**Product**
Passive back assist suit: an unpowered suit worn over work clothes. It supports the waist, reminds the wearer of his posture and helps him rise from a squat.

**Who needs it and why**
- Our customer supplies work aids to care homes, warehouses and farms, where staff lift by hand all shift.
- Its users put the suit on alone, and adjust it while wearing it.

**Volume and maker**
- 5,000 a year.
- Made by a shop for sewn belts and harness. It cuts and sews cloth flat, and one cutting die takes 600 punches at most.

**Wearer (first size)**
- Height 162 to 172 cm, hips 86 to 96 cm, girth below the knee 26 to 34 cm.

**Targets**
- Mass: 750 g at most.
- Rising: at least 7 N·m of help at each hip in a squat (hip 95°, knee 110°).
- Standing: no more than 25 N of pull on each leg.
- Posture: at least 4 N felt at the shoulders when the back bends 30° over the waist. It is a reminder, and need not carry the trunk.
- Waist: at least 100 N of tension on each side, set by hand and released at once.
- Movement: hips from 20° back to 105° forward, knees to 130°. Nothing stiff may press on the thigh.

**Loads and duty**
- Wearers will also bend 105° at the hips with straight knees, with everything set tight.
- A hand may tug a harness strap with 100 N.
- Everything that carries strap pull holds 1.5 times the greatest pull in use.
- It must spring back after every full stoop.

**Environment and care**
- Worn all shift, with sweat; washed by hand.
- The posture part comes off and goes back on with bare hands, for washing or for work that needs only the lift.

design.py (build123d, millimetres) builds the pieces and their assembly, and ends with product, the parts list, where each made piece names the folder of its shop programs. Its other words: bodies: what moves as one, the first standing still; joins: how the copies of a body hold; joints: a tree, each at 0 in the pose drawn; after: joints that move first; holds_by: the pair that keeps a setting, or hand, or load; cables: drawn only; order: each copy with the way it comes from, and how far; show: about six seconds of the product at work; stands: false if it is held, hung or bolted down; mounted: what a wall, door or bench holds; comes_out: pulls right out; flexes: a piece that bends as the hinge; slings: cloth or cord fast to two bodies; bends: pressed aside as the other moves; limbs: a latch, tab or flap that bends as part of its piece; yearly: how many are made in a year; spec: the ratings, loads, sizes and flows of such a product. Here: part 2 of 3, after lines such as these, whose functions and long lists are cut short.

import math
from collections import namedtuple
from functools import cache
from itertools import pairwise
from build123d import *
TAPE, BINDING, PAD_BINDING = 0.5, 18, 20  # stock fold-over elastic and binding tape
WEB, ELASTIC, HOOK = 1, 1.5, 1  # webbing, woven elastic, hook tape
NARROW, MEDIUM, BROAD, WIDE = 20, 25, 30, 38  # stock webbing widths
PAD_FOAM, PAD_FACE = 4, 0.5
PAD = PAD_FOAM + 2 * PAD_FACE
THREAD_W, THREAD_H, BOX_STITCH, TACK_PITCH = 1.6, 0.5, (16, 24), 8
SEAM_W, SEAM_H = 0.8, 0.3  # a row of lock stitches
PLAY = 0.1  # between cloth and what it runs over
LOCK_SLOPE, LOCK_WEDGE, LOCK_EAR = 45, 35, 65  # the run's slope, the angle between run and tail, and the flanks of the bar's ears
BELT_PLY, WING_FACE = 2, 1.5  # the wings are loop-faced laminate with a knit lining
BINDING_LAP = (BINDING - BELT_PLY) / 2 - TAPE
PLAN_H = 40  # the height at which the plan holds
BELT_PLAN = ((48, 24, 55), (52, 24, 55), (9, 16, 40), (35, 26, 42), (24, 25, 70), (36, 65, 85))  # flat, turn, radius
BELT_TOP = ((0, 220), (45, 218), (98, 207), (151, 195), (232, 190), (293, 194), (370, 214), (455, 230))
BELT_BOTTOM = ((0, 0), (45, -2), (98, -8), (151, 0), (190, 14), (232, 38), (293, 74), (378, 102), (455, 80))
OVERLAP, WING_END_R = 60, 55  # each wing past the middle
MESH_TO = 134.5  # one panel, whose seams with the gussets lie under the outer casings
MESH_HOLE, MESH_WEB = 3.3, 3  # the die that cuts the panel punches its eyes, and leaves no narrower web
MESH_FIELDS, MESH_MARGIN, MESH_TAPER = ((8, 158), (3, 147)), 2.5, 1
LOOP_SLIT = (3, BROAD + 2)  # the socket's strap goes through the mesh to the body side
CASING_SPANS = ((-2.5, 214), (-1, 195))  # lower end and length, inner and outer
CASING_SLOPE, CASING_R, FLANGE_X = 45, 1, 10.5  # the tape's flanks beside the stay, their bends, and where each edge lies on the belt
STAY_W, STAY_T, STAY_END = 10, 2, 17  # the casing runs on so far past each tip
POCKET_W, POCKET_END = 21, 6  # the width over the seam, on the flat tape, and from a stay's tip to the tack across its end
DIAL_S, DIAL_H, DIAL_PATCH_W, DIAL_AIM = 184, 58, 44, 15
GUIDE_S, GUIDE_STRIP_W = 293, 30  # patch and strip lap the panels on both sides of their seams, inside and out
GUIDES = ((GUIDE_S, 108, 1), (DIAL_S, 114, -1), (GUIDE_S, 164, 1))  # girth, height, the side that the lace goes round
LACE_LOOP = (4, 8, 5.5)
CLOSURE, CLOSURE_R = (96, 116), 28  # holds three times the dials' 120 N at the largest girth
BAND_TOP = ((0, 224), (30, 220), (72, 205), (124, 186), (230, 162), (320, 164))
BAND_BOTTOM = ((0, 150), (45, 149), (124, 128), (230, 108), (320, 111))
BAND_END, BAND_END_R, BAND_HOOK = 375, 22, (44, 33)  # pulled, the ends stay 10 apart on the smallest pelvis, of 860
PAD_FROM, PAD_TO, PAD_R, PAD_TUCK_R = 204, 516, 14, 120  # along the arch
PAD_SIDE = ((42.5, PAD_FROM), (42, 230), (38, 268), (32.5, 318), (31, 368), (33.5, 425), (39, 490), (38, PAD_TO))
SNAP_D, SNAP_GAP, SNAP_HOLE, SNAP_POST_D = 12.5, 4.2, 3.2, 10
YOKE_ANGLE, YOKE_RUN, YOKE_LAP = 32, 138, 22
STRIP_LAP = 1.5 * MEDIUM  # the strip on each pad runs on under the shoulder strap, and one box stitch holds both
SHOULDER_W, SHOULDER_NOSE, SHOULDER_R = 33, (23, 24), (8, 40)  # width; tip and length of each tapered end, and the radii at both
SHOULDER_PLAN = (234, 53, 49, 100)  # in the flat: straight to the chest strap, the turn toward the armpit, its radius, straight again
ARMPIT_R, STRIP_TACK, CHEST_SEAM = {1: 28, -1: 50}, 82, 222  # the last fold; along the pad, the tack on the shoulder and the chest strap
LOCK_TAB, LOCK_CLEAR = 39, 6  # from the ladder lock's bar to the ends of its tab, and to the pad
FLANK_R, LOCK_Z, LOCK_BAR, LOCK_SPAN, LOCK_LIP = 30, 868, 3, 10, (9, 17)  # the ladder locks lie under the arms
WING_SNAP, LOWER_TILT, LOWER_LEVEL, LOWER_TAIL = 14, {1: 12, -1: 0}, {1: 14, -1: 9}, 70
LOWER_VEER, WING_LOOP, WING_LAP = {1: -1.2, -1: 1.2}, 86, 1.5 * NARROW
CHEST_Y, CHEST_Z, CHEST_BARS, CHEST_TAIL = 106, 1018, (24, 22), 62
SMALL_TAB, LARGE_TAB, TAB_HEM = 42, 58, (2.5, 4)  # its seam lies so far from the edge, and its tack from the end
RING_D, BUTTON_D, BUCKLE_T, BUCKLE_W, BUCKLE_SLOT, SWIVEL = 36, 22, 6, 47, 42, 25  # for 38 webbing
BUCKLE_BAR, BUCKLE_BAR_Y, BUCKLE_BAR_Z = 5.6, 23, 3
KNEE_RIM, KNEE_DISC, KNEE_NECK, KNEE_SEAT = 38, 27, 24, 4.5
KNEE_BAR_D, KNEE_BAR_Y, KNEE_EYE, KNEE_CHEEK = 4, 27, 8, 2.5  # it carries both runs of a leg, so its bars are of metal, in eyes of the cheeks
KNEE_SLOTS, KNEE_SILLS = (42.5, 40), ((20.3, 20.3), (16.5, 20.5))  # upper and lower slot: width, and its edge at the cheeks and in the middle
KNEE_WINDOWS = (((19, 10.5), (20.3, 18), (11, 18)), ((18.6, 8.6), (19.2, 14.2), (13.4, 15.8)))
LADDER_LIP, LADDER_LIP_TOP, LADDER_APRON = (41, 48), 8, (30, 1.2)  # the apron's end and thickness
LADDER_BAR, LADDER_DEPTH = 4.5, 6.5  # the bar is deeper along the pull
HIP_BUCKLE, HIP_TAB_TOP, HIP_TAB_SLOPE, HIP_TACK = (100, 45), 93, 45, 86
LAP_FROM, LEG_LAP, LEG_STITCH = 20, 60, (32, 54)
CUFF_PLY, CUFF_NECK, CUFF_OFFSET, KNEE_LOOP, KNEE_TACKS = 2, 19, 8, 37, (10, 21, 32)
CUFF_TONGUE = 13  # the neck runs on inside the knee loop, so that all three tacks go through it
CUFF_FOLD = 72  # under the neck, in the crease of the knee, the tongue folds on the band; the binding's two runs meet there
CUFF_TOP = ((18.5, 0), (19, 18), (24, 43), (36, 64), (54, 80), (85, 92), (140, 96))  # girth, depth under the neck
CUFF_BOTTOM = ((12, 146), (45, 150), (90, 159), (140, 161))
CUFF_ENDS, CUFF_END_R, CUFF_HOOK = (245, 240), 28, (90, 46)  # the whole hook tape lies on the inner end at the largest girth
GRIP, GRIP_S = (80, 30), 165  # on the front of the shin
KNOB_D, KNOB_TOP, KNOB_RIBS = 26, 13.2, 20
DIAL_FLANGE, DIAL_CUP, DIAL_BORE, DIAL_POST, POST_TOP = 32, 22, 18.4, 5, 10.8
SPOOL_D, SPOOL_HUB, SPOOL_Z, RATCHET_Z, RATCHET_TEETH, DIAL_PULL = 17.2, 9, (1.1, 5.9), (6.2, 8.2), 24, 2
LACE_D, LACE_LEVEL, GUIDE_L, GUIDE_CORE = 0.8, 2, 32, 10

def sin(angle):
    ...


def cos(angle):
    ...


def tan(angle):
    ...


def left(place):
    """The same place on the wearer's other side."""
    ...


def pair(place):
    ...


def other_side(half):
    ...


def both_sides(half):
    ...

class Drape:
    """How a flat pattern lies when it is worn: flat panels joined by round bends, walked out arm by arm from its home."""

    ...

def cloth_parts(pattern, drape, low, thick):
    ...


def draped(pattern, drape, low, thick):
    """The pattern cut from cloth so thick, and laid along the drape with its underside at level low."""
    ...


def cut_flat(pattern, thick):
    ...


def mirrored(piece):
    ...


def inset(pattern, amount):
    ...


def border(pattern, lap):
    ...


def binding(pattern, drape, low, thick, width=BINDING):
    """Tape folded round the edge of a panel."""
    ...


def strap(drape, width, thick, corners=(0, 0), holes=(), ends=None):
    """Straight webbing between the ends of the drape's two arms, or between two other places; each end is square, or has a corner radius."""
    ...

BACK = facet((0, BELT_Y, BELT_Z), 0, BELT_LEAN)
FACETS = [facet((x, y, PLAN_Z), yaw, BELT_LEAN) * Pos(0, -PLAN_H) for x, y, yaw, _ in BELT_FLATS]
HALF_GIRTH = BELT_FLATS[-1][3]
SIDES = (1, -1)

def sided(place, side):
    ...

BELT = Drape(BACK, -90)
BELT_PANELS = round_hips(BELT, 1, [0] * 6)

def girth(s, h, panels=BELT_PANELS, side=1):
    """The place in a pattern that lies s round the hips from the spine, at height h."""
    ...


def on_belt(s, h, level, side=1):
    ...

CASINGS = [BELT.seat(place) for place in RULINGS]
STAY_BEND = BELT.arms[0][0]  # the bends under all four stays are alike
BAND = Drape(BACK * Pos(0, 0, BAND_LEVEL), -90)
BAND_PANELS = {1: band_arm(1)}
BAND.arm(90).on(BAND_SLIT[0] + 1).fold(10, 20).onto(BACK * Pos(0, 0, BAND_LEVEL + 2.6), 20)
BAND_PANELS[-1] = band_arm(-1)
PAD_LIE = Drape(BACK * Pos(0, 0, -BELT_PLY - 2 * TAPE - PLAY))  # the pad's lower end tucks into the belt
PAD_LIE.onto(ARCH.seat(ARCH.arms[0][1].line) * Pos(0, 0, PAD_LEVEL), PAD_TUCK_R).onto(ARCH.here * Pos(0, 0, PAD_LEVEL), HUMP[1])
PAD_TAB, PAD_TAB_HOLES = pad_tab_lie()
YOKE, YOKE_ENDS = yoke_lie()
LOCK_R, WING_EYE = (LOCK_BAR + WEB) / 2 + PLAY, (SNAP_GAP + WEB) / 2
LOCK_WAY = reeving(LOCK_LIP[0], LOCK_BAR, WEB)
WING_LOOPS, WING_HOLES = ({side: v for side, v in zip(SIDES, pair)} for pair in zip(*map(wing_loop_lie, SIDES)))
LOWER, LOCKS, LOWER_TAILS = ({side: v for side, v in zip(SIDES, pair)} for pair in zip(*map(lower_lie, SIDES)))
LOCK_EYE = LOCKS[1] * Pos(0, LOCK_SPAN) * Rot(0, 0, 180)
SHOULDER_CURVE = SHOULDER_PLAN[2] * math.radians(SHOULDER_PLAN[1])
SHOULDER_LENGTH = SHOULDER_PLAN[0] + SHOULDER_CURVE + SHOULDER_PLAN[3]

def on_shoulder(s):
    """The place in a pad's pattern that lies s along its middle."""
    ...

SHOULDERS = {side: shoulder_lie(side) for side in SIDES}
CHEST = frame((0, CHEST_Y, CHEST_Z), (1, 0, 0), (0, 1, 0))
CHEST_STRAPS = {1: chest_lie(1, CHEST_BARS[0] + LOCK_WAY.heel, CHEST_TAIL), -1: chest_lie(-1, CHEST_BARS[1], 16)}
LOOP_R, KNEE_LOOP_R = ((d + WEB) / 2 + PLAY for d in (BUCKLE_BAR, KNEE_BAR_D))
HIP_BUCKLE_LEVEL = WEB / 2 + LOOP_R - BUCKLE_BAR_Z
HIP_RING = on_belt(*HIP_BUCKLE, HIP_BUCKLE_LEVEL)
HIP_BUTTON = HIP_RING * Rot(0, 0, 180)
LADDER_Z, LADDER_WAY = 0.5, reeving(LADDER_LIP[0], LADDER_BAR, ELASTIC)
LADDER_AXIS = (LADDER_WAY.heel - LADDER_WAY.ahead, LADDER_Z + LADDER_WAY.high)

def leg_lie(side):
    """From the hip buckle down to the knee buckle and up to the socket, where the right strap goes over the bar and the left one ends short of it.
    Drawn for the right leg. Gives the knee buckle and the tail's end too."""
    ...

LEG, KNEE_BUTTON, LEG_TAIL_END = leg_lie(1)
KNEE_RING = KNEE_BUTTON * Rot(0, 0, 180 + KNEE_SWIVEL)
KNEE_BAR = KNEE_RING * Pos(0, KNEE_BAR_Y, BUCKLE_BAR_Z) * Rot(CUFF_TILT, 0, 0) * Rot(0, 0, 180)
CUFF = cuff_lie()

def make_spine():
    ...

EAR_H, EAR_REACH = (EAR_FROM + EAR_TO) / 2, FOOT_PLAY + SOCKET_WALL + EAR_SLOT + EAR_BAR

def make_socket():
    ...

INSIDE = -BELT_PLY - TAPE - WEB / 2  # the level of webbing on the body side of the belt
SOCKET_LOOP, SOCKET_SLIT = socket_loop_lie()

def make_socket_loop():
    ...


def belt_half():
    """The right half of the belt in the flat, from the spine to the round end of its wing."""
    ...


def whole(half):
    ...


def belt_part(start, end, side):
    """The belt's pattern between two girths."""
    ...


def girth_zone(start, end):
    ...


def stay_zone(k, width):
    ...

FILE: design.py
def mesh_eyes(k, side):
    """The eyes on the belt's flat k."""
    pitch, (low, high) = (MESH_HOLE + MESH_WEB) / math.sqrt(2), MESH_FIELDS[k]
    reach = (BELT_PLAN[0][0], BELT_PLAN[1][0] / 2)[k] - MESH_MARGIN
    grid = [(i * pitch, j * pitch) for i in range(-12, 13) for j in range(60) if (i + j) % 2 == 0]
    eye = Wire.make_rect(MESH_HOLE, MESH_HOLE).rotate(Axis.Z, 45)

    def open_at(x, h):
        at_strap = k == 0 and abs(h - SOCKET_SLIT.position.Y) < LOOP_SLIT[1] / 2 + MESH_MARGIN + MESH_WEB
        return low < h < high and abs(x) < reach - (h - PLAN_H) * tan(MESH_TAPER) and not at_strap

    return [eye.moved(sided(BELT_PANELS[k], side) * Pos(x, h)) for x, h in grid if open_at(x, h)]


def make_back_mesh():
    outline = whole(belt_part(0, MESH_TO, 1)).face().outer_wire()
    with BuildSketch() as slits, Locations(*pair(SOCKET_SLIT)):
        RectangleRounded(*LOOP_SLIT, 1)
    return draped(Face(outline, [*slits.wires(), *mesh_eyes(0, 1), *mesh_eyes(1, 1), *mesh_eyes(1, -1)]), BELT, -BELT_PLY, BELT_PLY)


def make_gusset_right(side=1):
    return draped(belt_part(MESH_TO, DIAL_S, side), BELT, -BELT_PLY, BELT_PLY)


def make_gusset_left():
    return make_gusset_right(-1)


def make_stretch_panel_right(side=1):
    return draped(belt_part(DIAL_S, GUIDE_S, side), BELT, -BELT_PLY, BELT_PLY)


def make_stretch_panel_left():
    return make_stretch_panel_right(-1)


def make_wing_right(side=1):
    return draped(belt_part(GUIDE_S, HALF_GIRTH + 2 * OVERLAP, side), BELT, -WING_FACE, WING_FACE)


def make_wing_left():
    return make_wing_right(-1)


def make_wing_lining_right(side=1):
    return draped(belt_part(GUIDE_S, HALF_GIRTH + 2 * OVERLAP, side), BELT, -BELT_PLY, BELT_PLY - WING_FACE)


def make_wing_lining_left():
    return make_wing_lining_right(-1)


def seam_cover(s, width, side, level):
    """Coated twill over the seam at girth s."""
    return draped(belt_part(s - width / 2, s + width / 2, side), BELT, level, TAPE)


def make_dial_patch_right(side=1):
    return seam_cover(DIAL_S, DIAL_PATCH_W, side, 0)


def make_dial_patch_left():
    return make_dial_patch_right(-1)


def make_dial_lining_right(side=1):
    return seam_cover(DIAL_S, DIAL_PATCH_W, side, -BELT_PLY - TAPE)


def make_dial_lining_left():
    return make_dial_lining_right(-1)


def make_guide_strip_right(side=1):
    return seam_cover(GUIDE_S, GUIDE_STRIP_W, side, 0)


def make_guide_strip_left():
    return make_guide_strip_right(-1)


def make_guide_lining_right(side=1):
    return seam_cover(GUIDE_S, GUIDE_STRIP_W, side, -BELT_PLY - TAPE)


def make_guide_lining_left():
    return make_guide_lining_right(-1)


def between_tapes(level, side):
    """The layers, so far off both faces of half the belt, where no casing, tape or cover lies."""
    with BuildSketch() as bare:
        add(inset(belt_half(), -2 * TAPE))
        add([stay_zone(k, MEDIUM + 2 * (level + TAPE + PLAY)) for k in (0, 1)], mode=Mode.SUBTRACT)
        for s, width in ((DIAL_S, DIAL_PATCH_W), (GUIDE_S, GUIDE_STRIP_W)):
            add(girth_zone(s - width / 2 - level, s + width / 2 + level), mode=Mode.SUBTRACT)
        if side < 0:
            mirror(about=Plane.YZ, mode=Mode.REPLACE)
    return [draped(bare.sketch, BELT, low, 2 * TAPE) for low in (level, -BELT_PLY - level - 2 * TAPE)]


def over_tapes(level, side):
    """What lies so far beyond the casings and covers of half the belt."""
    with BuildSketch() as half:
        add(inset(belt_half(), -3 * TAPE))
        if side < 0:
            mirror(about=Plane.YZ, mode=Mode.REPLACE)
    with BuildPart() as beyond:
        add(draped(half.sketch, BELT, level + TAPE, 3 * STAY_T))
        add([BACK.inverse() * sided(place, side) * casing_ridge(k, level) for k, place in enumerate(CASINGS)], mode=Mode.SUBTRACT)
    return beyond.part


def make_belt_binding():
    """It rides over the ends of the casings, tapes and covers, and its seam goes through them."""
    def sleeve(pattern, level, side):
        with BuildSketch() as half:
            add(pattern)
            split(bisect_by=Plane.YZ, keep=Keep.TOP if side > 0 else Keep.BOTTOM)
        with BuildPart() as layers:
            add(draped(half.sketch, BELT, -BELT_PLY - level - TAPE, BELT_PLY + 2 * (level + TAPE + STAY_T)))
            add(over_tapes(level, side), mode=Mode.SUBTRACT)
            add(between_tapes(level, side), mode=Mode.SUBTRACT)
        return layers.part

    outline = whole(belt_half())
    with BuildPart() as tape:
        for side in SIDES:
            add(sleeve(border(outline, BINDING_LAP), TAPE, side) - sleeve(outline, 0, side))
    return tape.part


def make_belt_hook():
    with BuildSketch() as pattern:
        RectangleRounded(*CLOSURE, CLOSURE_R)
    return cut_flat(pattern.sketch, HOOK)


def on_flange(x):
    """A place on the belt, x across from a stay."""
    return Pos(0, 0, -STAY_BEND.radius) * Rot(0, math.degrees(x / STAY_BEND.radius), 0) * Pos(0, 0, STAY_BEND.radius)


def casing_lie():
    """Across a stay: over its face, down each flank, and onto the belt."""
    casing = Drape(Pos(0, 0, STAY_T + TAPE / 2), -90)
    for side in SIDES:
        (casing if side > 0 else casing.arm(90)).on(STAY_W / 2).fold(-CASING_SLOPE, CASING_R)
        casing.onto(on_flange(side * FLANGE_X) * Pos(0, 0, TAPE / 2), CASING_R)
    return casing


CASING = casing_lie()


def casing_ridge(k, level):
    """The room that a casing's ridge takes, and level more."""
    top = STAY_T + TAPE + level
    half = STAY_W / 2 + (CASING_R + TAPE / 2 + level) * tan(CASING_SLOPE / 2) + PLAY
    with BuildPart() as ridge:
        with BuildSketch(Plane.XZ):
            Polygon(*both_sides([(half + 2 * STAY_T / tan(CASING_SLOPE), top - 2 * STAY_T), (half, top)]), align=None)
        extrude(amount=CASING_SPANS[k][1], both=True)
    return ridge.part


def casing_pattern(k):
    with BuildSketch() as pattern:
        Rectangle(MEDIUM, CASING_SPANS[k][1])
    return pattern.sketch


def make_long_casing(k=0):
    """A length of twill tape, laid over the stay and stitched down along both selvedges."""
    return draped(casing_pattern(k), CASING, -TAPE / 2, TAPE)


def make_short_casing():
    return make_long_casing(1)


def make_stay(k=1):
    with BuildSketch() as outline:
        SlotOverall(CASING_SPANS[k][1] - 2 * STAY_END, STAY_W, rotation=90)
    return cut_flat(outline.sketch, STAY_T)


def make_long_stay():
    return make_stay(0)


def make_stay_seam(k=1):
    """Through casing, mesh and seam tape: down both sides of the stay, and tacked across both its ends."""
    length = CASING_SPANS[k][1] + 2 * (POCKET_END - STAY_END)
    with BuildSketch() as rows:
        Rectangle(POCKET_W, length + THREAD_W)
        Rectangle(POCKET_W - 2 * SEAM_W, length - THREAD_W, mode=Mode.SUBTRACT)
    with BuildPart() as seam:
        add(cloth_parts(rows.sketch, CASING, TAPE / 2, SEAM_H))
    return seam.part


def make_long_stay_seam():
    return make_stay_seam(0)


def seam_tape_lie():
    """On the body side of a stay, from one selvedge to the other."""
    radius = STAY_BEND.radius - BELT_PLY - TAPE / 2
    flat = (MEDIUM + radius * math.radians(STAY_BEND.angle)) / 2
    home = Pos(0, 0, -STAY_BEND.radius) * Rot(0, STAY_BEND.angle / 2, 0) * Pos(-flat, 0, radius)
    return Drape(home, -90).on(flat).fold(STAY_BEND.angle, radius)


SEAM_TAPE = seam_tape_lie()


def make_seam_tape(k=1):
    return draped(Pos(MEDIUM / 2, 0) * casing_pattern(k), SEAM_TAPE, -TAPE / 2, TAPE)


def make_long_seam_tape():
    return make_seam_tape(0)


def backing_lie():
    """On the body side of the mesh: it takes the hip tab's tacks, and carries their pull to the seams of both casings"""
    backing = Drape(FACETS[1] * Pos(0, HIP_TACK - TACK_PITCH / 2, INSIDE), -90)
    for k in (2, 0):
        (backing if k else backing.arm(90)).onto(FACETS[k] * Pos(0, 0, INSIDE), BELT_PLAN[0][2] + INSIDE).on(2)
    return backing


BACKING = backing_lie()
HIP_TAB = HIP_RING * Pos(0, BUCKLE_BAR_Y, WEB / 2 - HIP_BUCKLE_LEVEL)


def make_tab_backing():
    return strap(BACKING, MEDIUM, WEB)


def make_hip_tab():
    length = HIP_TAB_TOP - HIP_BUCKLE[1] - BUCKLE_BAR_Y
    tab = Drape(Location(), 180).loop(1, LOOP_R, WEB + PLAY, slope=HIP_TAB_SLOPE).up_to(Pos(0, length))
    return strap(tab.arm(0).on(length), WIDE, WEB)


# Support band

@cache
def band_pattern():
    with BuildSketch() as pattern:
        ends = []
        with BuildLine():
            for side, panels in BAND_PANELS.items():
                edges = [[girth(s, h, panels, side).position for s, h in edge] for edge in (BAND_TOP, BAND_BOTTOM)]
                end = [girth(BAND_END, edge[-1][1], panels, side).position for edge in (BAND_TOP, BAND_BOTTOM)]
                for edge in edges:
                    Spline(*edge, tangents=((side, 0), Plane(panels[-2]).x_dir * side))
                Polyline(edges[0][-1], *end, edges[1][-1])
                ends += end
        make_face()
        fillet([pattern.vertices().sort_by_distance(corner)[0] for corner in ends], BAND_END_R)
    return pattern.sketch


def make_support_band():
    return draped(band_pattern(), BAND, 0, ELASTIC)


def make_band_binding():
    return binding(band_pattern(), BAND, 0, ELASTIC)


def band_end(back, side):
    """The place in the band's pattern that lies so far back from its end."""
    return girth(BAND_END, (BAND_TOP[-1][1] + BAND_BOTTOM[-1][1]) / 2, BAND_PANELS[side], side) * Pos(-side * back, 0)


def make_band_hook_right(side=1):
    with BuildSketch() as pattern, Locations(band_end(BINDING_LAP + 2 + BAND_HOOK[0] / 2, side)):
        RectangleRounded(*BAND_HOOK, BAND_END_R - BINDING_LAP - 1)
    return draped(pattern.sketch, BAND, -HOOK, HOOK)


def make_band_hook_left():
    return make_band_hook_right(-1)


# Back pad

@cache
def pad_pattern():
    with BuildSketch() as pattern:
        with BuildLine():
            Spline(*PAD_SIDE)
            Line((0, PAD_FROM), PAD_SIDE[0])
            Line((0, PAD_TO), PAD_SIDE[-1])
            mirror(about=Plane.YZ)
        make_face()
        fillet(pattern.vertices().filter_by(lambda v: abs(v.X) > 1), PAD_R)
    return pattern.sketch


def make_pad_face():
    with BuildSketch() as pattern:
        add(pad_pattern())
        with Locations(tuple(PAD_LIE.flat(PAD_TAB.home).position)[:2]):
            Circle(SNAP_POST_D / 2 + 0.5, mode=Mode.SUBTRACT)
    return draped(pattern.sketch, PAD_LIE, -PAD_FACE, PAD_FACE)


def make_pad_foam():
    return draped(pad_pattern(), PAD_LIE, -PAD_FACE - PAD_FOAM, PAD_FOAM)


def make_pad_lining():
    return draped(pad_pattern(), PAD_LIE, -PAD, PAD_FACE)


def make_pad_binding():
    return binding(pad_pattern(), PAD_LIE, -PAD, PAD, PAD_BINDING)


def make_pad_tab():
    return strap(PAD_TAB, NARROW, WEB, (3, 0), PAD_TAB_HOLES)


# Harness

def make_shoulder_strap():
    return strap(YOKE, MEDIUM, WEB)


@cache
def shoulder_pattern():
    """Straight over the shoulder, curved toward the armpit, and tapered at both ends."""
    (tip, nose), straight, half = SHOULDER_NOSE, SHOULDER_PLAN[0], SHOULDER_W / 2
    rows = ((0, tip / 2), (nose, half), (straight, half), (straight + SHOULDER_CURVE / 2, half), (straight + SHOULDER_CURVE, half),
            (SHOULDER_LENGTH - nose, half), (SHOULDER_LENGTH, tip / 2))
    edges = [[(on_shoulder(s) * Pos(side * x, 0)).position for s, x in rows] for side in SIDES]
    with BuildSketch() as pattern:
        with BuildLine():
            for edge in edges:
                Polyline(*edge[:3])
                ThreePointArc(*edge[2:5])
                Polyline(*edge[4:])
            for k in (0, -1):
                Line(edges[0][k], edges[1][k])
        make_face()
        for k, radius in enumerate(SHOULDER_R):
            fillet([pattern.vertices().sort_by_distance(edge[j])[0] for edge in edges for j in (k, -1 - k)], radius)
    return pattern.sketch


SHOULDER_FACE = -WEB / 2 - TAPE  # the level of a pad's face, under its binding and its webbing


def make_shoulder_face_right(side=1):
    """Nylon oxford: with the lining and the binding, it carries the harness's pull round the curve from the strip to the lock tab."""
    return draped(shoulder_pattern(), SHOULDERS[side], SHOULDER_FACE - PAD_FACE, PAD_FACE)


def make_shoulder_face_left():
    return mirrored(make_shoulder_face_right(-1))


def make_shoulder_foam_right(side=1):
    return draped(shoulder_pattern(), SHOULDERS[side], SHOULDER_FACE - PAD_FACE - PAD_FOAM, PAD_FOAM)


def make_shoulder_foam_left():
    return mirrored(make_shoulder_foam_right(-1))


def make_shoulder_lining_right(side=1):
    return draped(shoulder_pattern(), SHOULDERS[side], SHOULDER_FACE - PAD, PAD_FACE)


def make_shoulder_lining_left():
    return mirrored(make_shoulder_lining_right(-1))


def make_shoulder_binding_right(side=1):
    return binding(shoulder_pattern(), SHOULDERS[side], SHOULDER_FACE - PAD, PAD, PAD_BINDING)


def make_shoulder_binding_left():
    return mirrored(make_shoulder_binding_right(-1))


def make_shoulder_strip_right(side=1):
    """Webbing along the straight part of a pad, from under the shoulder strap to the chest strap."""
    return strap(SHOULDERS[side], NARROW, WEB, ends=(on_shoulder(SHOULDER_PLAN[0]), on_shoulder(YOKE_LAP - STRIP_LAP)))


def make_shoulder_strip_left():
    return mirrored(make_shoulder_strip_right(-1))


def make_lock_tab():
    """Folded round the ladder lock's bar; one box stitch goes through both its ends and the pad."""
    tab = Drape(Location()).loop(1, LOCK_R, WEB + PLAY).up_to(Pos(0, -LOCK_TAB))
    return strap(tab.arm(180).on(LOCK_TAB), NARROW, WEB)


def make_wing_loop_right(side=1):
    return strap(WING_LOOPS[side], NARROW, WEB, (0, NARROW / 2 - 1), WING_HOLES[side], (Pos(0, WING_LOOP), WING_LOOPS[side].ends[1]))


def make_wing_loop_left():
    return mirrored(make_wing_loop_right(-1))


def make_lower_strap_right(side=1):
    return strap(LOWER[side], NARROW, WEB, (NARROW / 2 - 1, 0), ends=(LOWER[side].ends[0], Pos(0, WING_LOOP - WING_LAP)))


def make_lower_strap_left():
    return mirrored(make_lower_strap_right(-1))


def make_chest_strap_right(side=1):
    return strap(CHEST_STRAPS[side], NARROW, WEB)


def make_chest_strap_left():
    return mirrored(make_chest_strap_right(-1))


def end_tab(width, length):
    """A stiff, round-ended facing on a strap's tail; its origin is at the tail's end."""
    with BuildSketch() as pattern:
        Rectangle(width, length, align=(Align.CENTER, Align.MAX))
        fillet(pattern.vertices().group_by(Axis.Y)[-1], width / 2 - 1)
    return cut_flat(pattern.sketch, WEB)


def make_small_tab():
    return end_tab(NARROW, SMALL_TAB)


# Legs

def make_leg_strap_right(side=1):
    return strap(leg_lie(side)[0], WIDE, ELASTIC, (0, WIDE / 2 - 1))


def make_leg_strap_left():
    return mirrored(make_leg_strap_right(-1))


def make_large_tab():
    return end_tab(WIDE, LARGE_TAB)


def make_tab_seam():
    """Round the edge of a large tab, from one end of its tack to the other."""
    edge, end = TAB_HEM
    with BuildPart() as seam:
        with BuildSketch():
            for inward, mode in ((edge - SEAM_W / 2, Mode.ADD), (edge + SEAM_W / 2, Mode.SUBTRACT)):
                with Locations((0, -LARGE_TAB)):
                    RectangleRounded(WIDE - 2 * inward, 2 * (LARGE_TAB - inward), WIDE / 2 - 1 - inward, mode=mode)
            split(bisect_by=Plane.XZ.offset(LARGE_TAB - end - THREAD_W / 2), keep=Keep.BOTTOM)
        extrude(amount=SEAM_H)
    return seam.part


def make_knee_loop():
    """Folded round the buckle's bar, with the cuff's neck sewn in between."""
    loop = Drape(Location()).loop(-1, KNEE_LOOP_R, CUFF_PLY + 2 * TAPE + WEB).up_to(Pos(0, -KNEE_LOOP))
    return strap(loop.arm(180).on(KNEE_LOOP), WIDE, WEB)


@cache
def cuff_pattern():
    with BuildSketch() as pattern:
        corners = []
        with BuildLine():
            for side, length in zip((-1, 1), CUFF_ENDS):
                top, bottom = ([(side * s, -depth) for s, depth in edge] for edge in (CUFF_TOP, CUFF_BOTTOM))
                end = [(side * length, edge[-1][1]) for edge in (top, bottom)]
                Spline(*top, tangents=((0, -1), (side, 0)))
                Polyline(top[-1], *end, bottom[-1])
                corners += end
            Spline(*((x, -depth) for x, depth in both_sides(CUFF_BOTTOM[::-1])), tangents=((-1, 0), (-1, 0)))
            Polyline(*both_sides([CUFF_TOP[0], (CUFF_TOP[0][0], CUFF_TONGUE)]))
        make_face()
        fillet([pattern.vertices().sort_by_distance(corner)[0] for corner in corners], CUFF_END_R)
        fillet(pattern.vertices().group_by(Axis.Y)[-1], BINDING_LAP + 1.5)
    return pattern.sketch


CUFF_MIDDLE = -(CUFF_TOP[-1][1] + CUFF_BOTTOM[-1][1]) / 2


@cache
def make_cuff_right():
    return draped(cuff_pattern(), CUFF, -CUFF_PLY, CUFF_PLY)


def make_cuff_left():
    return mirrored(make_cuff_right())


@cache
def cuff_edging():
    return binding(cuff_pattern(), CUFF, -CUFF_PLY, CUFF_PLY)


@cache
def make_cuff_binding_right(keep=Keep.TOP):
    with BuildPart() as run:
        add(cuff_edging())
        split(bisect_by=Plane.XZ.offset(CUFF_FOLD), keep=keep)
    return run.part


def make_cuff_binding_left():
    return mirrored(make_cuff_binding_right())


def make_tongue_binding_right():
    return make_cuff_binding_right(Keep.BOTTOM)


def make_tongue_binding_left():
    return mirrored(make_tongue_binding_right())


def cuff_patch(s, size, thick):
    with BuildSketch() as pattern, Locations((s, CUFF_MIDDLE)):
        RectangleRounded(*size, 12)
    return draped(pattern.sketch, CUFF, -CUFF_PLY - thick, thick)


@cache
def make_cuff_hook_right():
    return cuff_patch(CUFF_ENDS[1] - BINDING_LAP - 5 - CUFF_HOOK[0] / 2, CUFF_HOOK, HOOK)


def make_cuff_hook_left():
    return mirrored(make_cuff_hook_right())


@cache
def make_cuff_grip_right():
    return cuff_patch(-GRIP_S, GRIP, HOOK)


def make_cuff_grip_left():
    return mirrored(make_cuff_grip_right())


# Bought fittings

def buckle_frame(reach, own):
    """Half a hip buckle: its disc in the layer own, and two cheeks out to reach. The shoulders of the two halves end the swivel."""
    shoulder = [(r * cos(SWIVEL / 2), r * sin(SWIVEL / 2)) for r in (RING_D / 2 - 2, RING_D / 2 + 2)]
    with BuildPart() as half:
        with BuildSketch() as outline:
            Polygon(*both_sides([*shoulder, (BUCKLE_W / 2, 13), (BUCKLE_W / 2, reach)]), align=None)
            fillet(outline.vertices().group_by(Axis.Y)[-1], 1.5)
            with Locations((0, RING_D / 2 - 2)):
                Rectangle(BUCKLE_SLOT, reach, align=(Align.CENTER, Align.MIN), mode=Mode.SUBTRACT)
            for side in (1, -1):
                Polygon(*[(side * x, y) for x, y in ((18, 8.5), (19.8, 14), (13.5, 14))][::side], align=None, mode=Mode.SUBTRACT)
        extrude(amount=BUCKLE_T)
        with Locations((0, 0, own[0] - BUCKLE_T if own[0] else own[1])):  # room for the other half's disc
            Cylinder(RING_D / 2 + 0.2, BUCKLE_T, align=(Align.CENTER, Align.CENTER, Align.MIN), mode=Mode.SUBTRACT)
        with BuildSketch(Plane.XY.offset(own[0])):
            Circle(RING_D / 2)
        extrude(amount=own[1] - own[0])
    return half.part


def bar(y, z, d, length):
    return Pos(0, y, z) * Rot(0, 90, 0) * Solid.make_cylinder(d / 2, length, Plane.XY.offset(-length / 2))


def make_hip_ring():
    with BuildPart() as ring:
        add(buckle_frame(BUCKLE_BAR_Y + BUCKLE_BAR / 2 + 1, (2.6, BUCKLE_T)))
        add(bar(BUCKLE_BAR_Y, BUCKLE_BAR_Z, BUCKLE_BAR, BUCKLE_W - 2))
        with Locations((0, 0, BUCKLE_T)):
            CounterBoreHole(BUTTON_D / 2 + 0.1, BUTTON_D / 2 + 1.6, 1.6)
    return ring.part


def knee_frame(k, own):
    """The upper or lower half of a knee buckle: its round part in the layer own, a sill with two windows, and a cheek with an eye at each side."""
    inner, (corner, middle) = KNEE_SLOTS[k] / 2, KNEE_SILLS[k]
    outer = inner + KNEE_CHEEK
    shoulder = [(r * cos(SWIVEL / 2), r * sin(SWIVEL / 2)) for r in (KNEE_RIM / 2 - 2, KNEE_RIM / 2 + 1.5)]
    with BuildPart() as half:
        with BuildSketch():
            with BuildLine():
                Polyline((0, shoulder[0][1]), *shoulder, (outer, corner), (outer, KNEE_BAR_Y), (inner, KNEE_BAR_Y), (inner, corner))
                if middle > corner:
                    TangentArc((0, middle), (inner, corner), tangent=(1, 0))
                else:
                    Line((0, middle), (inner, corner))
                mirror(about=Plane.YZ)
            make_face()
            with BuildSketch(mode=Mode.SUBTRACT) as windows:
                for window in (KNEE_WINDOWS[k], other_side(KNEE_WINDOWS[k])):
                    Polygon(*window, align=None)
                fillet(windows.vertices(), 0.6)
        extrude(amount=BUCKLE_T)
        with Locations(*((side * (inner + outer) / 2, 0, 0) for side in SIDES)):
            add(bar(KNEE_BAR_Y, BUCKLE_BAR_Z, KNEE_EYE, KNEE_CHEEK))
        add(bar(KNEE_BAR_Y, BUCKLE_BAR_Z, KNEE_BAR_D, 2 * outer), mode=Mode.SUBTRACT)
        with Locations((0, 0, own[0] - BUCKLE_T if own[0] else own[1])):  # room for the other half's round part
            Cylinder(KNEE_RIM / 2 + 0.2, BUCKLE_T, align=(Align.CENTER, Align.CENTER, Align.MIN), mode=Mode.SUBTRACT)
        with BuildSketch(Plane.XY.offset(own[0])):
            Circle(KNEE_RIM / 2)
        extrude(amount=own[1] - own[0])
    return half.part


def make_knee_button():
    with BuildPart() as button:
        add(knee_frame(0, (0, 2.5)))
        with BuildSketch(Plane.XZ):  # the disc keeps the ring on its neck
            neck, disc = KNEE_NECK / 2, KNEE_DISC / 2
            Polygon((0, 1), (neck, 1), (neck, KNEE_SEAT), (disc, KNEE_SEAT), (disc, BUCKLE_T), (0, BUCKLE_T), align=None)
        revolve(axis=Axis.Z)
    return button.part


def make_knee_ring():
    with BuildPart() as ring:
        add(knee_frame(1, (2.6, BUCKLE_T)))
        with Locations((0, 0, BUCKLE_T)):
            CounterBoreHole(KNEE_NECK / 2 + PLAY, KNEE_DISC / 2 + PLAY, BUCKLE_T - KNEE_SEAT + PLAY)
    return ring.part


def make_upper_knee_bar(k=0):
    with BuildPart() as pin:
        add(bar(KNEE_BAR_Y, BUCKLE_BAR_Z, KNEE_BAR_D, KNEE_SLOTS[k] + 2 * KNEE_CHEEK))
    return pin.part


def make_lower_knee_bar():
    return make_upper_knee_bar(1)

def ladder_lip(width, start, end, low, high, heel):
    """The bar on whose round heel a strap's tail is pinched, with a lip to lift it by."""
    with BuildPart() as lip:
        with BuildSketch(Plane.XY.offset(low)):
            with BuildLine():
                Polyline((width / 2, end - 3), (width / 2, start), (-width / 2, start), (-width / 2, end - 3))
                ThreePointArc((-width / 2, end - 3), (0, end), (width / 2, end - 3))
            make_face()
        extrude(amount=high - low)
        fillet(lip.edges().filter_by(Axis.X).group_by(Axis.Z)[0], heel)
    return lip.part


def ladder_ears(slot, cheek, axis, bar_d, low):
    """Both cheeks rise from level low to carry a ladder lock's bar, whose axis is at that y and z."""
    top, half = axis[1] + bar_d / 2 + 0.5, bar_d / 2 + 0.5
    with BuildPart() as ears:
        with BuildSketch(Plane.YZ.offset(slot / 2)) as ear, Locations((axis[0], low)):
            Trapezoid(2 * half + 2 * (top - low) / tan(LOCK_EAR), top - low, LOCK_EAR, align=(Align.CENTER, Align.MIN))
            fillet(ear.vertices().group_by(Axis.Y)[-1], bar_d / 2)
        extrude(amount=cheek)
        mirror(about=Plane.YZ)
    return ears.part


def make_hip_button():
    with BuildPart() as button:
        add(buckle_frame(LADDER_LIP[1] - 4, (0, 2.5)))
        with BuildSketch(Plane.XZ):  # the button snaps through the ring
            r = BUTTON_D / 2
            Polygon((0, 1), (r, 1), (r, 4.5), (r + 0.6, 4.5), (r, 5.6), (r - 2, 5.6), (0, 5), align=None)
        revolve(axis=Axis.Z)
        with Locations((0, RING_D / 2 + 3, BUCKLE_T / 2)):
            Box(BUCKLE_W - 2, 3, BUCKLE_T)
        with Locations((0, LADDER_APRON[0], 0)):
            Box(BUCKLE_W - 2, LADDER_APRON[0] - RING_D / 2 - 3, LADDER_APRON[1], align=(Align.CENTER, Align.MAX, Align.MIN))
        add(ladder_ears(BUCKLE_SLOT, (BUCKLE_W - BUCKLE_SLOT) / 2, LADDER_AXIS, LADDER_BAR, BUCKLE_T))
        with BuildSketch(Plane.YZ), Locations(Pos(*LADDER_AXIS) * Rot(0, 0, -LOCK_SLOPE)):  # the bar fills the strap's eye
            r = LADDER_BAR / 2
            tail = LADDER_DEPTH - r
            Circle(r)
            Polygon((0, -r), (tail, -r), (tail, r / cos(LOCK_WEDGE) - tail * tan(LOCK_WEDGE)), (r * sin(LOCK_WEDGE), r * cos(LOCK_WEDGE)), align=None)
        extrude(amount=BUCKLE_W / 2 - 1, both=True)
        add(ladder_lip(BUCKLE_W - 2, *LADDER_LIP, LADDER_Z + LADDER_WAY.run - ELASTIC, LADDER_LIP_TOP, ELASTIC))
    return button.part


def small_frame(start, end):
    """Two cheeks for 20 webbing; the strap's middle plane is z = 0."""
    with BuildPart() as cheeks:
        with BuildSketch(Plane.YZ.offset(NARROW / 2 + 1)), Locations(((start + end) / 2, LOCK_R)):
            RectangleRounded(end - start, 5, 2)
        extrude(amount=2)
        mirror(about=Plane.YZ)
    return cheeks.part


def ladder(width=NARROW + 4):
    axis = (LOCK_WAY.ahead - LOCK_WAY.heel, LOCK_WAY.high)
    with BuildPart() as lock:
        add(ladder_ears(NARROW + 2, 2, axis, LOCK_BAR, LOCK_R))
        add(bar(*axis, LOCK_BAR, width))
        add(Rot(0, 0, 180) * ladder_lip(width, *LOCK_LIP, LOCK_WAY.run - WEB, LOCK_R + 2.2, WEB))
    return lock.part


def make_ladder_lock():
    with BuildPart() as lock:
        add(small_frame(-15, LOCK_SPAN + 3))
        add(ladder())
        add(bar(LOCK_SPAN, LOCK_R, LOCK_BAR, NARROW + 4))
    return lock.part


def make_chest_plug():
    """The origin is in the strap's plane, between the ladder lock and the prongs, which point along +y."""
    with BuildPart() as plug:
        add(small_frame(-15, 8))
        add(ladder())
        with BuildSketch(Plane.XY.offset(LOCK_R - 1.8)):
            with Locations((0, 7.5)):
                Rectangle(NARROW + 4, 3)
            with Locations((0, 18)):
                Rectangle(4, 20)
            prong = ((8.5, 8), (10.8, 8), (10.8, 19.2), (13, 19.2), (12.6, 25), (9.5, 30), (8, 29))
            for side in (1, -1):
                Polygon(*[(side * x, y) for x, y in prong][::side], align=None)
        extrude(amount=3.6)
    return plug.part


def make_chest_catch():
    """The origin is on the strap, under the bar; the mouth is toward +y."""
    mouth = sum(CHEST_BARS) - 9.2
    with BuildPart() as catch:
        add(small_frame(-3, 10))
        add(bar(0, LOCK_R, LOCK_BAR, NARROW + 4))
        with Locations((0, (mouth + 8) / 2, LOCK_R)):
            Box(NARROW + 6, mouth - 8, 7)
        fillet(catch.edges().filter_by(Axis.Y).filter_by(lambda e: abs(e.center().Z - LOCK_R) > 3), 1.2)
        with Locations((0, mouth, LOCK_R)):
            Box(NARROW + 2, 2 * (mouth - 11), 4, mode=Mode.SUBTRACT)
        with BuildSketch(), Locations(*((side * (NARROW / 2 + 3), mouth - 9.9 - 6, 0) for side in (1, -1))):
            RectangleRounded(10, 12, 1.5)
        extrude(amount=10, both=True, mode=Mode.SUBTRACT)
    return catch.part


def make_snap_cap():
    """Cap and socket, clinched through one layer whose middle is z = 0."""
    with BuildPart() as cap:
        with BuildSketch(Plane.XZ):
            with BuildLine():
                Polyline((SNAP_D / 2, 1), (SNAP_D / 2, WEB / 2), (1.5, WEB / 2), (1.5, -WEB / 2), (5, -WEB / 2), (5, -3.6),
                         (1.9, -3.6), (1.9, -3), (2.3, -3), (2.3, -1.2), (0, -1.2), (0, 2.2))
                TangentArc((0, 2.2), (SNAP_D / 2, 1), tangent=(1, 0))
            make_face()
        revolve(axis=Axis.Z)
    return cap.part


def make_snap_stud():
    """Stud and post, clinched through the other layer; drawn at the cap's origin."""
    face = -WEB / 2 - SNAP_GAP
    with BuildPart() as stud:
        with BuildSketch(Plane.XZ):
            Polygon((0, face - WEB - 0.4), (SNAP_POST_D / 2, face - WEB - 0.4), (SNAP_POST_D / 2, face - WEB), (1.5, face - WEB), (1.5, face),
                    (4.5, face), (4.5, face + 0.8), (1.85, face + 1), (1.85, -2.95), (2.25, -2.7), (1.8, -1.4), (0, -1.4), align=None)
        revolve(axis=Axis.Z)
    return stud.part


def make_dial_housing():
    with BuildPart() as housing:
        with BuildSketch(Plane.XZ):
            Polygon((0, 0), (DIAL_FLANGE / 2, 0), (DIAL_FLANGE / 2, 0.6), (DIAL_CUP / 2, 1), (DIAL_CUP / 2, RATCHET_Z[1]),
                    (DIAL_BORE / 2, RATCHET_Z[1]), (DIAL_BORE / 2, 1), (DIAL_POST / 2, 1), (DIAL_POST / 2, POST_TOP), (1, POST_TOP),
                    (1, 4), (0, 4), align=None)
        revolve(axis=Axis.Z)
        # A steep flank holds, a flat one lets the pawls run clockwise
        with BuildSketch(Plane.XY.offset(RATCHET_Z[0])), PolarLocations(0, RATCHET_TEETH):
            Polygon((SPOOL_D / 2 + 0.1, 0), (DIAL_BORE / 2 + 0.3, 0), (DIAL_BORE / 2 + 0.1, 2.2), (DIAL_BORE / 2 - 0.2, 2), align=None)
        extrude(amount=RATCHET_Z[1] - RATCHET_Z[0])
        with Locations((DIAL_CUP / 2 - 2, 0, 2.4)):  # the port for both ends of the lace
            Box(6, 11, 2.4, mode=Mode.SUBTRACT)
    return housing.part


def make_dial_spool():
    low, high = SPOOL_Z
    with BuildPart() as spool:
        with BuildSketch(Plane.XZ):
            Polygon((DIAL_POST / 2 + 0.05, low), (SPOOL_D / 2, low), (SPOOL_D / 2, low + 0.5), (SPOOL_HUB / 2, low + 0.5),
                    (SPOOL_HUB / 2, high - 1.5), (SPOOL_D / 2, high - 1.5), (SPOOL_D / 2, high), (DIAL_POST / 2 + 0.05, high), align=None)
        revolve(axis=Axis.Z)
        with Locations((0, 0, high)), PolarLocations(6, 6):  # the face clutch
            Box(2.2, 2.2, 2.4, mode=Mode.SUBTRACT)
    return spool.part


def make_dial_knob():
    hub, under, rim, seat = SPOOL_Z[1] + PLAY, RATCHET_Z[1] + 0.2, 4.6, POST_TOP - DIAL_PULL
    bore, skirt, r = DIAL_POST / 2 + 0.05, DIAL_CUP / 2 + 0.2, KNOB_D / 2
    with BuildPart() as knob:
        with BuildSketch(Plane.XZ):
            Polygon((bore, hub), (7.2, hub), (7.2, under), (skirt, under), (skirt, rim), (r, rim), (r, POST_TOP), (r - 2, KNOB_TOP),
                    (r - 3.5, KNOB_TOP), (r - 4, KNOB_TOP - 0.4), (3.6, KNOB_TOP - 0.4), (3.6, seat), (bore, seat), align=None)
        revolve(axis=Axis.Z)
        with PolarLocations(KNOB_D / 2 + 0.4, KNOB_RIBS):
            Cylinder(1, 2 * KNOB_TOP, mode=Mode.SUBTRACT)
        with Locations((0, 0, SPOOL_Z[1])), PolarLocations(6, 6):
            Box(2, 2, 2.2)
    return knob.part


def make_dial_pawls():
    """A ring on the knob's hub with three sprung arms."""
    with BuildPart() as pawls:
        with BuildSketch(Plane.XY.offset(RATCHET_Z[0] + 0.4)):
            Circle(7.7)
            Circle(7.2, mode=Mode.SUBTRACT)
            with PolarLocations(0, 3):
                Polygon((6, -4.5), (6.6, -4.7), (9.05, -0.1), (8.45, -0.1), align=None)
        extrude(amount=1.4)
    return pawls.part


def make_dial_screw():
    with BuildPart() as screw:
        with BuildSketch(Plane.XZ):
            Polygon((0, -5), (1, -5), (1, 0), (3.4, 0), (3.4, 1), (2.4, 1.6), (0, 1.6), align=None)
        revolve(axis=Axis.Z)
        with Locations((0, 0, 1.6)):
            Box(7, 0.7, 1.6, mode=Mode.SUBTRACT)
    return screw.part


def make_bar_tack(webbing=WIDE):
    with BuildPart() as tack:
        with BuildSketch():
            SlotOverall(webbing - 3, THREAD_W)
        extrude(amount=THREAD_H)
    return tack.part


def make_short_tack():
    return make_bar_tack(NARROW)


def make_band_seam():
    return make_bar_tack(BAND_TOP[0][1] - BAND_BOTTOM[0][1] - 2 * BINDING_LAP)


def box_and_cross(size):
    width, length = (side - SEAM_W for side in size)
    with BuildSketch() as rows:
        Rectangle(*size)
        offset(amount=-SEAM_W, mode=Mode.SUBTRACT)
        for way in (1, -1):
            Rectangle(math.hypot(width, length), SEAM_W, rotation=way * math.degrees(math.atan2(length, width)))
    return rows.sketch


def make_box_stitch():
    with BuildPart() as stitch:
        extrude(box_and_cross(BOX_STITCH), THREAD_H)
    return stitch.part


def make_strap_stitch():
    """It goes through both leg straps, and its last row oversews the end of the right one. It is drawn on the body side."""
    width, length = LEG_STITCH
    with BuildSketch() as last_row, Locations(LEG.ends[0]):
        Rectangle(width, THREAD_W, align=(Align.CENTER, Align.MIN))
    with BuildPart() as stitch:
        for rows, depth in ((LEG.ends[0] * Pos(0, -length / 2) * box_and_cross(LEG_STITCH), 0), (last_row.sketch, ELASTIC)):
            add(draped(rows, LEG, -ELASTIC / 2 - THREAD_H, THREAD_H + depth))
    return stitch.part


def make_lace_guide():
    """A flange to sew through, a core that the lace runs round on its +x side, and a roof."""
    with BuildPart() as guide:
        for level, thick, more in ((0, 0.6, 3.5), (0.6, 2, 0), (2.6, 0.8, 1.8)):
            with BuildSketch(Plane.XY.offset(level)) as layer:
                with Locations((more / 2, 0)):
                    Rectangle(GUIDE_CORE + more, GUIDE_L + 2 * more)
                fillet(layer.vertices().group_by(Axis.X)[-1], GUIDE_CORE - 2 + more)
            extrude(amount=thick)
    return guide.part


def make_lace_loop():
    """Webbing folded round the lace, with both its ends tacked down in front."""
    loop = Drape(Location()).fold(180, LACE_LOOP_R).on(LACE_LOOP[1])
    return strap(loop.arm(180).on(LACE_LOOP[1]), NARROW, WEB)


# Where the fittings sit
HANDS = (("right", 1, 1), ("left", 2, -1))  # name, copy, side
DIALS = {side: on_belt(DIAL_S, DIAL_H, TAPE, side) * Rot(0, 0, 90 - side * (90 - DIAL_AIM)) for side in SIDES}
SNAPS = [*(sided(WING_LOOPS[side].home * Pos(0, WING_SNAP), side) for side in SIDES), PAD_TAB.home * Pos(0, 0, SNAP_GAP + WEB)]
CHEST_PLUG, CHEST_CATCH = (sided(CHEST * Pos(0, y) * Rot(0, 0, 180), side) for y, side in zip(CHEST_BARS, SIDES))
FRONT = FACETS[-1]
LACE_LOOP_R = (LACE_D + WEB) / 2 + PLAY
LACE_LOOP_PLACE = on_belt(*GUIDES[0][:2], TAPE) * Pos(LACE_LOOP[0], 0, WEB / 2) * Rot(0, 0, 90)
LARGE_TAB_PLACE = LEG_TAIL_END * Pos(0, 0, -ELASTIC / 2 - WEB)
BAND_SEAM = BAND.home * Pos(0, (BAND_TOP[0][1] + BAND_BOTTOM[0][1]) / 2, ELASTIC) * Rot(0, 0, 90)
BOX_STITCHES = [*(sided(YOKE_ENDS[side] * Pos(0, -STRIP_LAP / 2, WEB / 2), side) for side in SIDES),
                *pair(LOCK_EYE * Pos(0, -(LOCK_TAB + LOCK_CLEAR) / 2, 1.5 * WEB + PLAY))]
LOOP_END = Pos(0, -TACK_PITCH, -THREAD_H)


def bar_tacks(hand, n, side):
    """The long tacks of one side: the copy that each lies on, and its place. Each goes through all the layers under it."""
    strap_level = CASINGS[0] * Pos(0, EAR_H - CASING_SPANS[0][0] - CASING_SPANS[0][1] / 2)
    rows = {f"Hip tab-{n}": [HIP_TAB * Pos(0, HIP_TACK - k * TACK_PITCH - HIP_BUCKLE[1] - BUCKLE_BAR_Y, 1.5 * WEB + PLAY) for k in range(2)],
            f"Knee loop-{n}": [KNEE_BAR * Pos(0, -y, KNEE_LOOP_R + WEB / 2) for y in KNEE_TACKS],
            f"Large tab-{n}": [LARGE_TAB_PLACE * Pos(0, TAB_HEM[1] - LARGE_TAB, -THREAD_H)],
            f"Long casing-{n}": [strap_level * on_flange(x) * Pos(0, 0, TAPE) * Rot(0, 0, 90) for x in (FLANGE_X, -FLANGE_X)]}
    hook = BAND.seat(band_end(BINDING_LAP + BAND_HOOK[0], side)) * Pos(0, 0, ELASTIC) * Rot(0, 0, 90)
    return [*((copy, sided(place, side)) for copy, places in rows.items() for place in places), ("Support band-1", hook)]


def short_tacks(hand, n, side):
    """One holds each strip at the top of the shoulder; the others close the loops and laps of the harness, and the lace loops"""
    chest, loop = CHEST_STRAPS[side], WING_LOOPS[side]
    rows = {f"Shoulder strip {hand}-1": [SHOULDERS[side].seat(on_shoulder(STRIP_TACK)) * Pos(0, 0, WEB / 2)],
            f"Wing loop {hand}-1": [loop.seat(Pos(0, WING_LOOP - WING_LAP * k / 3)) * Pos(0, 0, -WEB / 2 - THREAD_H) for k in (1, 2)],
            f"Chest strap {hand}-1": [chest.seat(chest.ends[0]) * Pos(0, -TACK_PITCH, WEB / 2)],
            f"Lace loop-{n}": [LACE_LOOP_PLACE * Pos(0, -LACE_LOOP[2], 2 * LACE_LOOP_R + WEB / 2)]}
    if side < 0:
        rows[f"Chest strap {hand}-1"].append(chest.here * Pos(0, 0, -WEB / 2) * LOOP_END)
    return [(copy, sided(place, side)) for copy, places in rows.items() for place in places]


TACKS = {kind: [row for hand in HANDS for row in rows(*hand)] for kind, rows in (("Bar tack", bar_tacks), ("Short tack", short_tacks))}


if __name__ == "__main__":
    long_stay, stay, long_casing, short_casing = make_long_stay(), make_stay(), make_long_casing(), make_short_casing()
    long_seam_tape, seam_tape, long_stay_seam, stay_seam = make_long_seam_tape(), make_seam_tape(), make_long_stay_seam(), make_stay_seam()
    tab_backing, hip_tab, knee_loop, ladder_lock = make_tab_backing(), make_hip_tab(), make_knee_loop(), make_ladder_lock()
    hip_ring, hip_button, knee_ring, knee_button = make_hip_ring(), make_hip_button(), make_knee_ring(), make_knee_button()
    housing, spool, knob, pawls, screw = make_dial_housing(), make_dial_spool(), make_dial_knob(), make_dial_pawls(), make_dial_screw()
    guide, snap_cap, snap_stud, small_tab, large_tab = make_lace_guide(), make_snap_cap(), make_snap_stud(), make_small_tab(), make_large_tab()
    upper_knee_bar, lower_knee_bar, lock_tab = make_upper_knee_bar(), make_lower_knee_bar(), make_lock_tab()
    lace_loop = make_lace_loop()
    bar_tack, short_tack, box_stitch, tab_seam = make_bar_tack(), make_short_tack(), make_box_stitch(), make_tab_seam()
    assembly = Compound(children=[
        BACK * make_back_mesh(),  # Back mesh-1
        BACK * make_gusset_right(),  # Gusset right-1
        BACK * make_gusset_left(),  # Gusset left-1
        BACK * make_stretch_panel_right(),  # Stretch panel right-1
        BACK * make_stretch_panel_left(),  # Stretch panel left-1
        BACK * make_wing_right(),  # Wing right-1
        BACK * make_wing_left(),  # Wing left-1
        BACK * make_wing_lining_right(),  # Wing lining right-1
        BACK * make_wing_lining_left(),  # Wing lining left-1
        BACK * make_dial_patch_right(),  # Dial patch right-1
        BACK * make_dial_patch_left(),  # Dial patch left-1
        BACK * make_dial_lining_right(),  # Dial lining right-1
        BACK * make_dial_lining_left(),  # Dial lining left-1
        BACK * make_guide_strip_right(),  # Guide strip right-1
        BACK * make_guide_strip_left(),  # Guide strip left-1
        BACK * make_guide_lining_right(),  # Guide lining right-1
        BACK * make_guide_lining_left(),  # Guide lining left-1
        BACK * make_belt_binding(),  # Belt binding-1
        FRONT * Pos(0, (BELT_TOP[-1][1] + BELT_BOTTOM[-1][1]) / 2, -BELT_PLY - HOOK) * make_belt_hook(),  # Belt hook-1
        *[place * CASING.home * long_casing for place in pair(CASINGS[0])],  # Long casing
        *[place * CASING.home * short_casing for place in pair(CASINGS[1])],  # Short casing
        *[place * long_stay for place in pair(CASINGS[0])],  # Long stay
        *[place * stay for place in pair(CASINGS[1])],  # Stay
        *[place * SEAM_TAPE.home * long_seam_tape for place in pair(CASINGS[0])],  # Long seam tape
        *[place * SEAM_TAPE.home * seam_tape for place in pair(CASINGS[1])],  # Seam tape
        *[place * CASING.home * long_stay_seam for place in pair(CASINGS[0])],  # Long stay seam
        *[place * CASING.home * stay_seam for place in pair(CASINGS[1])],  # Stay seam
        BACK * make_socket(),  # Socket-1
        SOCKET_LOOP.home * make_socket_loop(),  # Socket loop-1
        *[place * tab_backing for place in pair(BACKING.home)],  # Tab backing
        *[place * hip_tab for place in pair(HIP_TAB)],  # Hip tab
        *[place * hip_ring for place in pair(HIP_RING)],  # Hip ring
        *[place * hip_button for place in pair(HIP_BUTTON)],  # Hip button
        *[DIALS[side] * housing for side in SIDES],  # Dial housing
        *[DIALS[side] * spool for side in SIDES],  # Dial spool
        *[DIALS[side] * pawls for side in SIDES],  # Dial pawls
        *[DIALS[side] * knob for side in SIDES],  # Dial knob
        *[DIALS[side] * Pos(0, 0, POST_TOP) * screw for side in SIDES],  # Dial screw
        *[on_belt(s, h, TAPE, side) * Rot(0, 0, 90 - 90 * side * way) * guide for side in SIDES for s, h, way in GUIDES[1:]],  # Lace guide
        *[place * lace_loop for place in pair(LACE_LOOP_PLACE)],  # Lace loop
        BACK * make_spine(),  # Spine-1
        BAND.home * make_support_band(),  # Support band-1
        BAND.home * make_band_binding(),  # Band binding-1
        BAND.home * make_band_hook_right(),  # Band hook right-1
        BAND.home * make_band_hook_left(),  # Band hook left-1
        BAND_SEAM * make_band_seam(),  # Band seam-1
        PAD_LIE.home * make_pad_face(),  # Pad face-1
        PAD_LIE.home * make_pad_foam(),  # Pad foam-1
        PAD_LIE.home * make_pad_lining(),  # Pad lining-1
        PAD_LIE.home * make_pad_binding(),  # Pad binding-1
        PAD_TAB.home * make_pad_tab(),  # Pad tab-1
        *[place * snap_cap for place in SNAPS],  # Snap cap
        *[place * snap_stud for place in SNAPS],  # Snap stud
        YOKE.home * make_shoulder_strap(),  # Shoulder strap-1
        SHOULDERS[1].home * make_shoulder_face_right(),  # Shoulder face right-1
        SHOULDERS[1].home * make_shoulder_foam_right(),  # Shoulder foam right-1
        SHOULDERS[1].home * make_shoulder_lining_right(),  # Shoulder lining right-1
        SHOULDERS[1].home * make_shoulder_binding_right(),  # Shoulder binding right-1
        SHOULDERS[1].home * make_shoulder_strip_right(),  # Shoulder strip right-1
        left(SHOULDERS[-1].home) * make_shoulder_face_left(),  # Shoulder face left-1
        left(SHOULDERS[-1].home) * make_shoulder_foam_left(),  # Shoulder foam left-1
        left(SHOULDERS[-1].home) * make_shoulder_lining_left(),  # Shoulder lining left-1
        left(SHOULDERS[-1].home) * make_shoulder_binding_left(),  # Shoulder binding left-1
        left(SHOULDERS[-1].home) * make_shoulder_strip_left(),  # Shoulder strip left-1
        *[place * ladder_lock for place in pair(LOCKS[1])],  # Ladder lock
        *[place * lock_tab for place in pair(LOCK_EYE)],  # Lock tab
        WING_LOOPS[1].home * make_wing_loop_right(),  # Wing loop right-1
        left(WING_LOOPS[-1].home) * make_wing_loop_left(),  # Wing loop left-1
        LOWER[1].home * make_lower_strap_right(),  # Lower strap right-1
        left(LOWER[-1].home) * make_lower_strap_left(),  # Lower strap left-1
        *[sided(LOWER_TAILS[side], side) * Pos(0, 0, -1.5 * WEB) * small_tab for side in SIDES],  # Small tab
        CHEST_STRAPS[1].home * make_chest_strap_right(),  # Chest strap right-1
        left(CHEST_STRAPS[-1].home) * make_chest_strap_left(),  # Chest strap left-1
        CHEST_PLUG * make_chest_plug(),  # Chest plug-1
        CHEST_CATCH * make_chest_catch(),  # Chest catch-1
        LEG.home * make_leg_strap_right(),  # Leg strap right-1
        left(LEG.home) * make_leg_strap_left(),  # Leg strap left-1
        *[place * large_tab for place in pair(LARGE_TAB_PLACE)],  # Large tab
        *[place * Pos(0, 0, -SEAM_H) * tab_seam for place in pair(LARGE_TAB_PLACE)],  # Tab seam
        *[place * knee_button for place in pair(KNEE_BUTTON)],  # Knee button
        *[place * knee_ring for place in pair(KNEE_RING)],  # Knee ring
        *[place * upper_knee_bar for place in pair(KNEE_BUTTON)],  # Upper knee bar
        *[place * lower_knee_bar for place in pair(KNEE_RING)],  # Lower knee bar
        *[place * knee_loop for place in pair(KNEE_BAR * Pos(0, 0, KNEE_LOOP_R))],  # Knee loop
        CUFF.home * make_cuff_right(),  # Cuff right-1
        CUFF.home * make_cuff_binding_right(),  # Cuff binding right-1
        CUFF.home * make_tongue_binding_right(),  # Tongue binding right-1
        CUFF.home * make_cuff_hook_right(),  # Cuff hook right-1
        CUFF.home * make_cuff_grip_right(),  # Cuff grip right-1
        left(CUFF.home) * make_cuff_left(),  # Cuff left-1
        left(CUFF.home) * make_cuff_binding_left(),  # Cuff binding left-1
        left(CUFF.home) * make_tongue_binding_left(),  # Tongue binding left-1
        left(CUFF.home) * make_cuff_hook_left(),  # Cuff hook left-1
        left(CUFF.home) * make_cuff_grip_left(),  # Cuff grip left-1
        *[place * bar_tack for _, place in TACKS["Bar tack"]],  # Bar tack
        *[place * short_tack for _, place in TACKS["Short tack"]],  # Short tack
        *[place * box_stitch for place in BOX_STITCHES],  # Box stitch
        LEG.home * make_strap_stitch(),  # Strap stitch-1
    ])


GREY, WEBBING, EDGING = "#4c4644 fabric", "#464140 fabric", "#494342 fabric"
DARK, BLACK, FITTING = "#342c2d fabric", "#141414 fabric", "#232323 plastic"


def made(finish, *names, material="fabric"):
    return {name: {"folder": name.lower().replace(" ", "_"), "material": material, "finish": finish} for name in names}


def bought(what, material, finish, *names, **more):
    return {name: {"bought": what, "material": material, "finish": finish, **more} for name in names}


def handed(*names):
    return [f"{name} {hand}" for name in names for hand, _, _ in HANDS]


def at(place, x=0, y=0, z=0):
    return list((place * Pos(x, y, z)).position)


def out(place, way=1):
    return list(Plane(place).z_dir * way)


def lace(side):
    """From the spool to the lower front guide, back to the rear guide, on to the upper front guide and down to the spool again."""
    reach, half = GUIDE_CORE / 2 + LACE_D / 2 + PLAY, GUIDE_L / 2 + LACE_D / 2 + PLAY
    way = [(DIAL_S + 17, DIAL_H - 1)]
    for (s, h, round_by), rise in zip(GUIDES, (1, 1, -1)):
        turn = [(-reach, -half), (-3, -half), (3, 2.5 - half), (reach, 8.5 - half), (reach, half - 8.5), (3, half - 2.5), (-3, half), (-reach, half)]
        way += [(s + round_by * x, h + rise * y) for x, y in turn]
    way.append((DIAL_S + 14, DIAL_H + 9))
    points = [way[0]]
    for a, b in pairwise(way):
        steps = math.ceil(math.dist(a, b) / 16)
        points += [(a[0] + (b[0] - a[0]) * k / steps, a[1] + (b[1] - a[1]) * k / steps) for k in range(1, steps + 1)]
    ends = [Vector(at(DIALS[side], 4, side * y, 2.6)) for y in (-3.2, 3.2)]
    line = [ends[0], *(on_belt(s, h, LACE_LEVEL, side).position for s, h in points), ends[1]]
    return {"d": LACE_D, "finish": "black plastic",
            "through": [["belt", list(p), list((line[min(k + 1, len(line) - 1)] - line[max(k - 1, 0)]).normalized())] for k, p in enumerate(line)]}


def one(*names):
    return [f"{name}-1" for name in names]


def laid(copies, how="threaded"):
    return [{"put": [copy], "in_place": how} for copy in copies]


def put(copies, way, travel=40):
    return {"put": copies, "from": way, "travel": travel}


def tacks_on(*copies):
    return [f"{kind}-{k}" for kind, rows in TACKS.items() for k, (copy, _) in enumerate(rows, 1) if copy in copies]


def sewn(copy, *others):
    return [[copy, other, "sew"] for other in others]


def looped(copy, *bars):
    """Webbing that goes round the bar of a fitting."""
    return [[copy, other, "tie"] for other in bars]
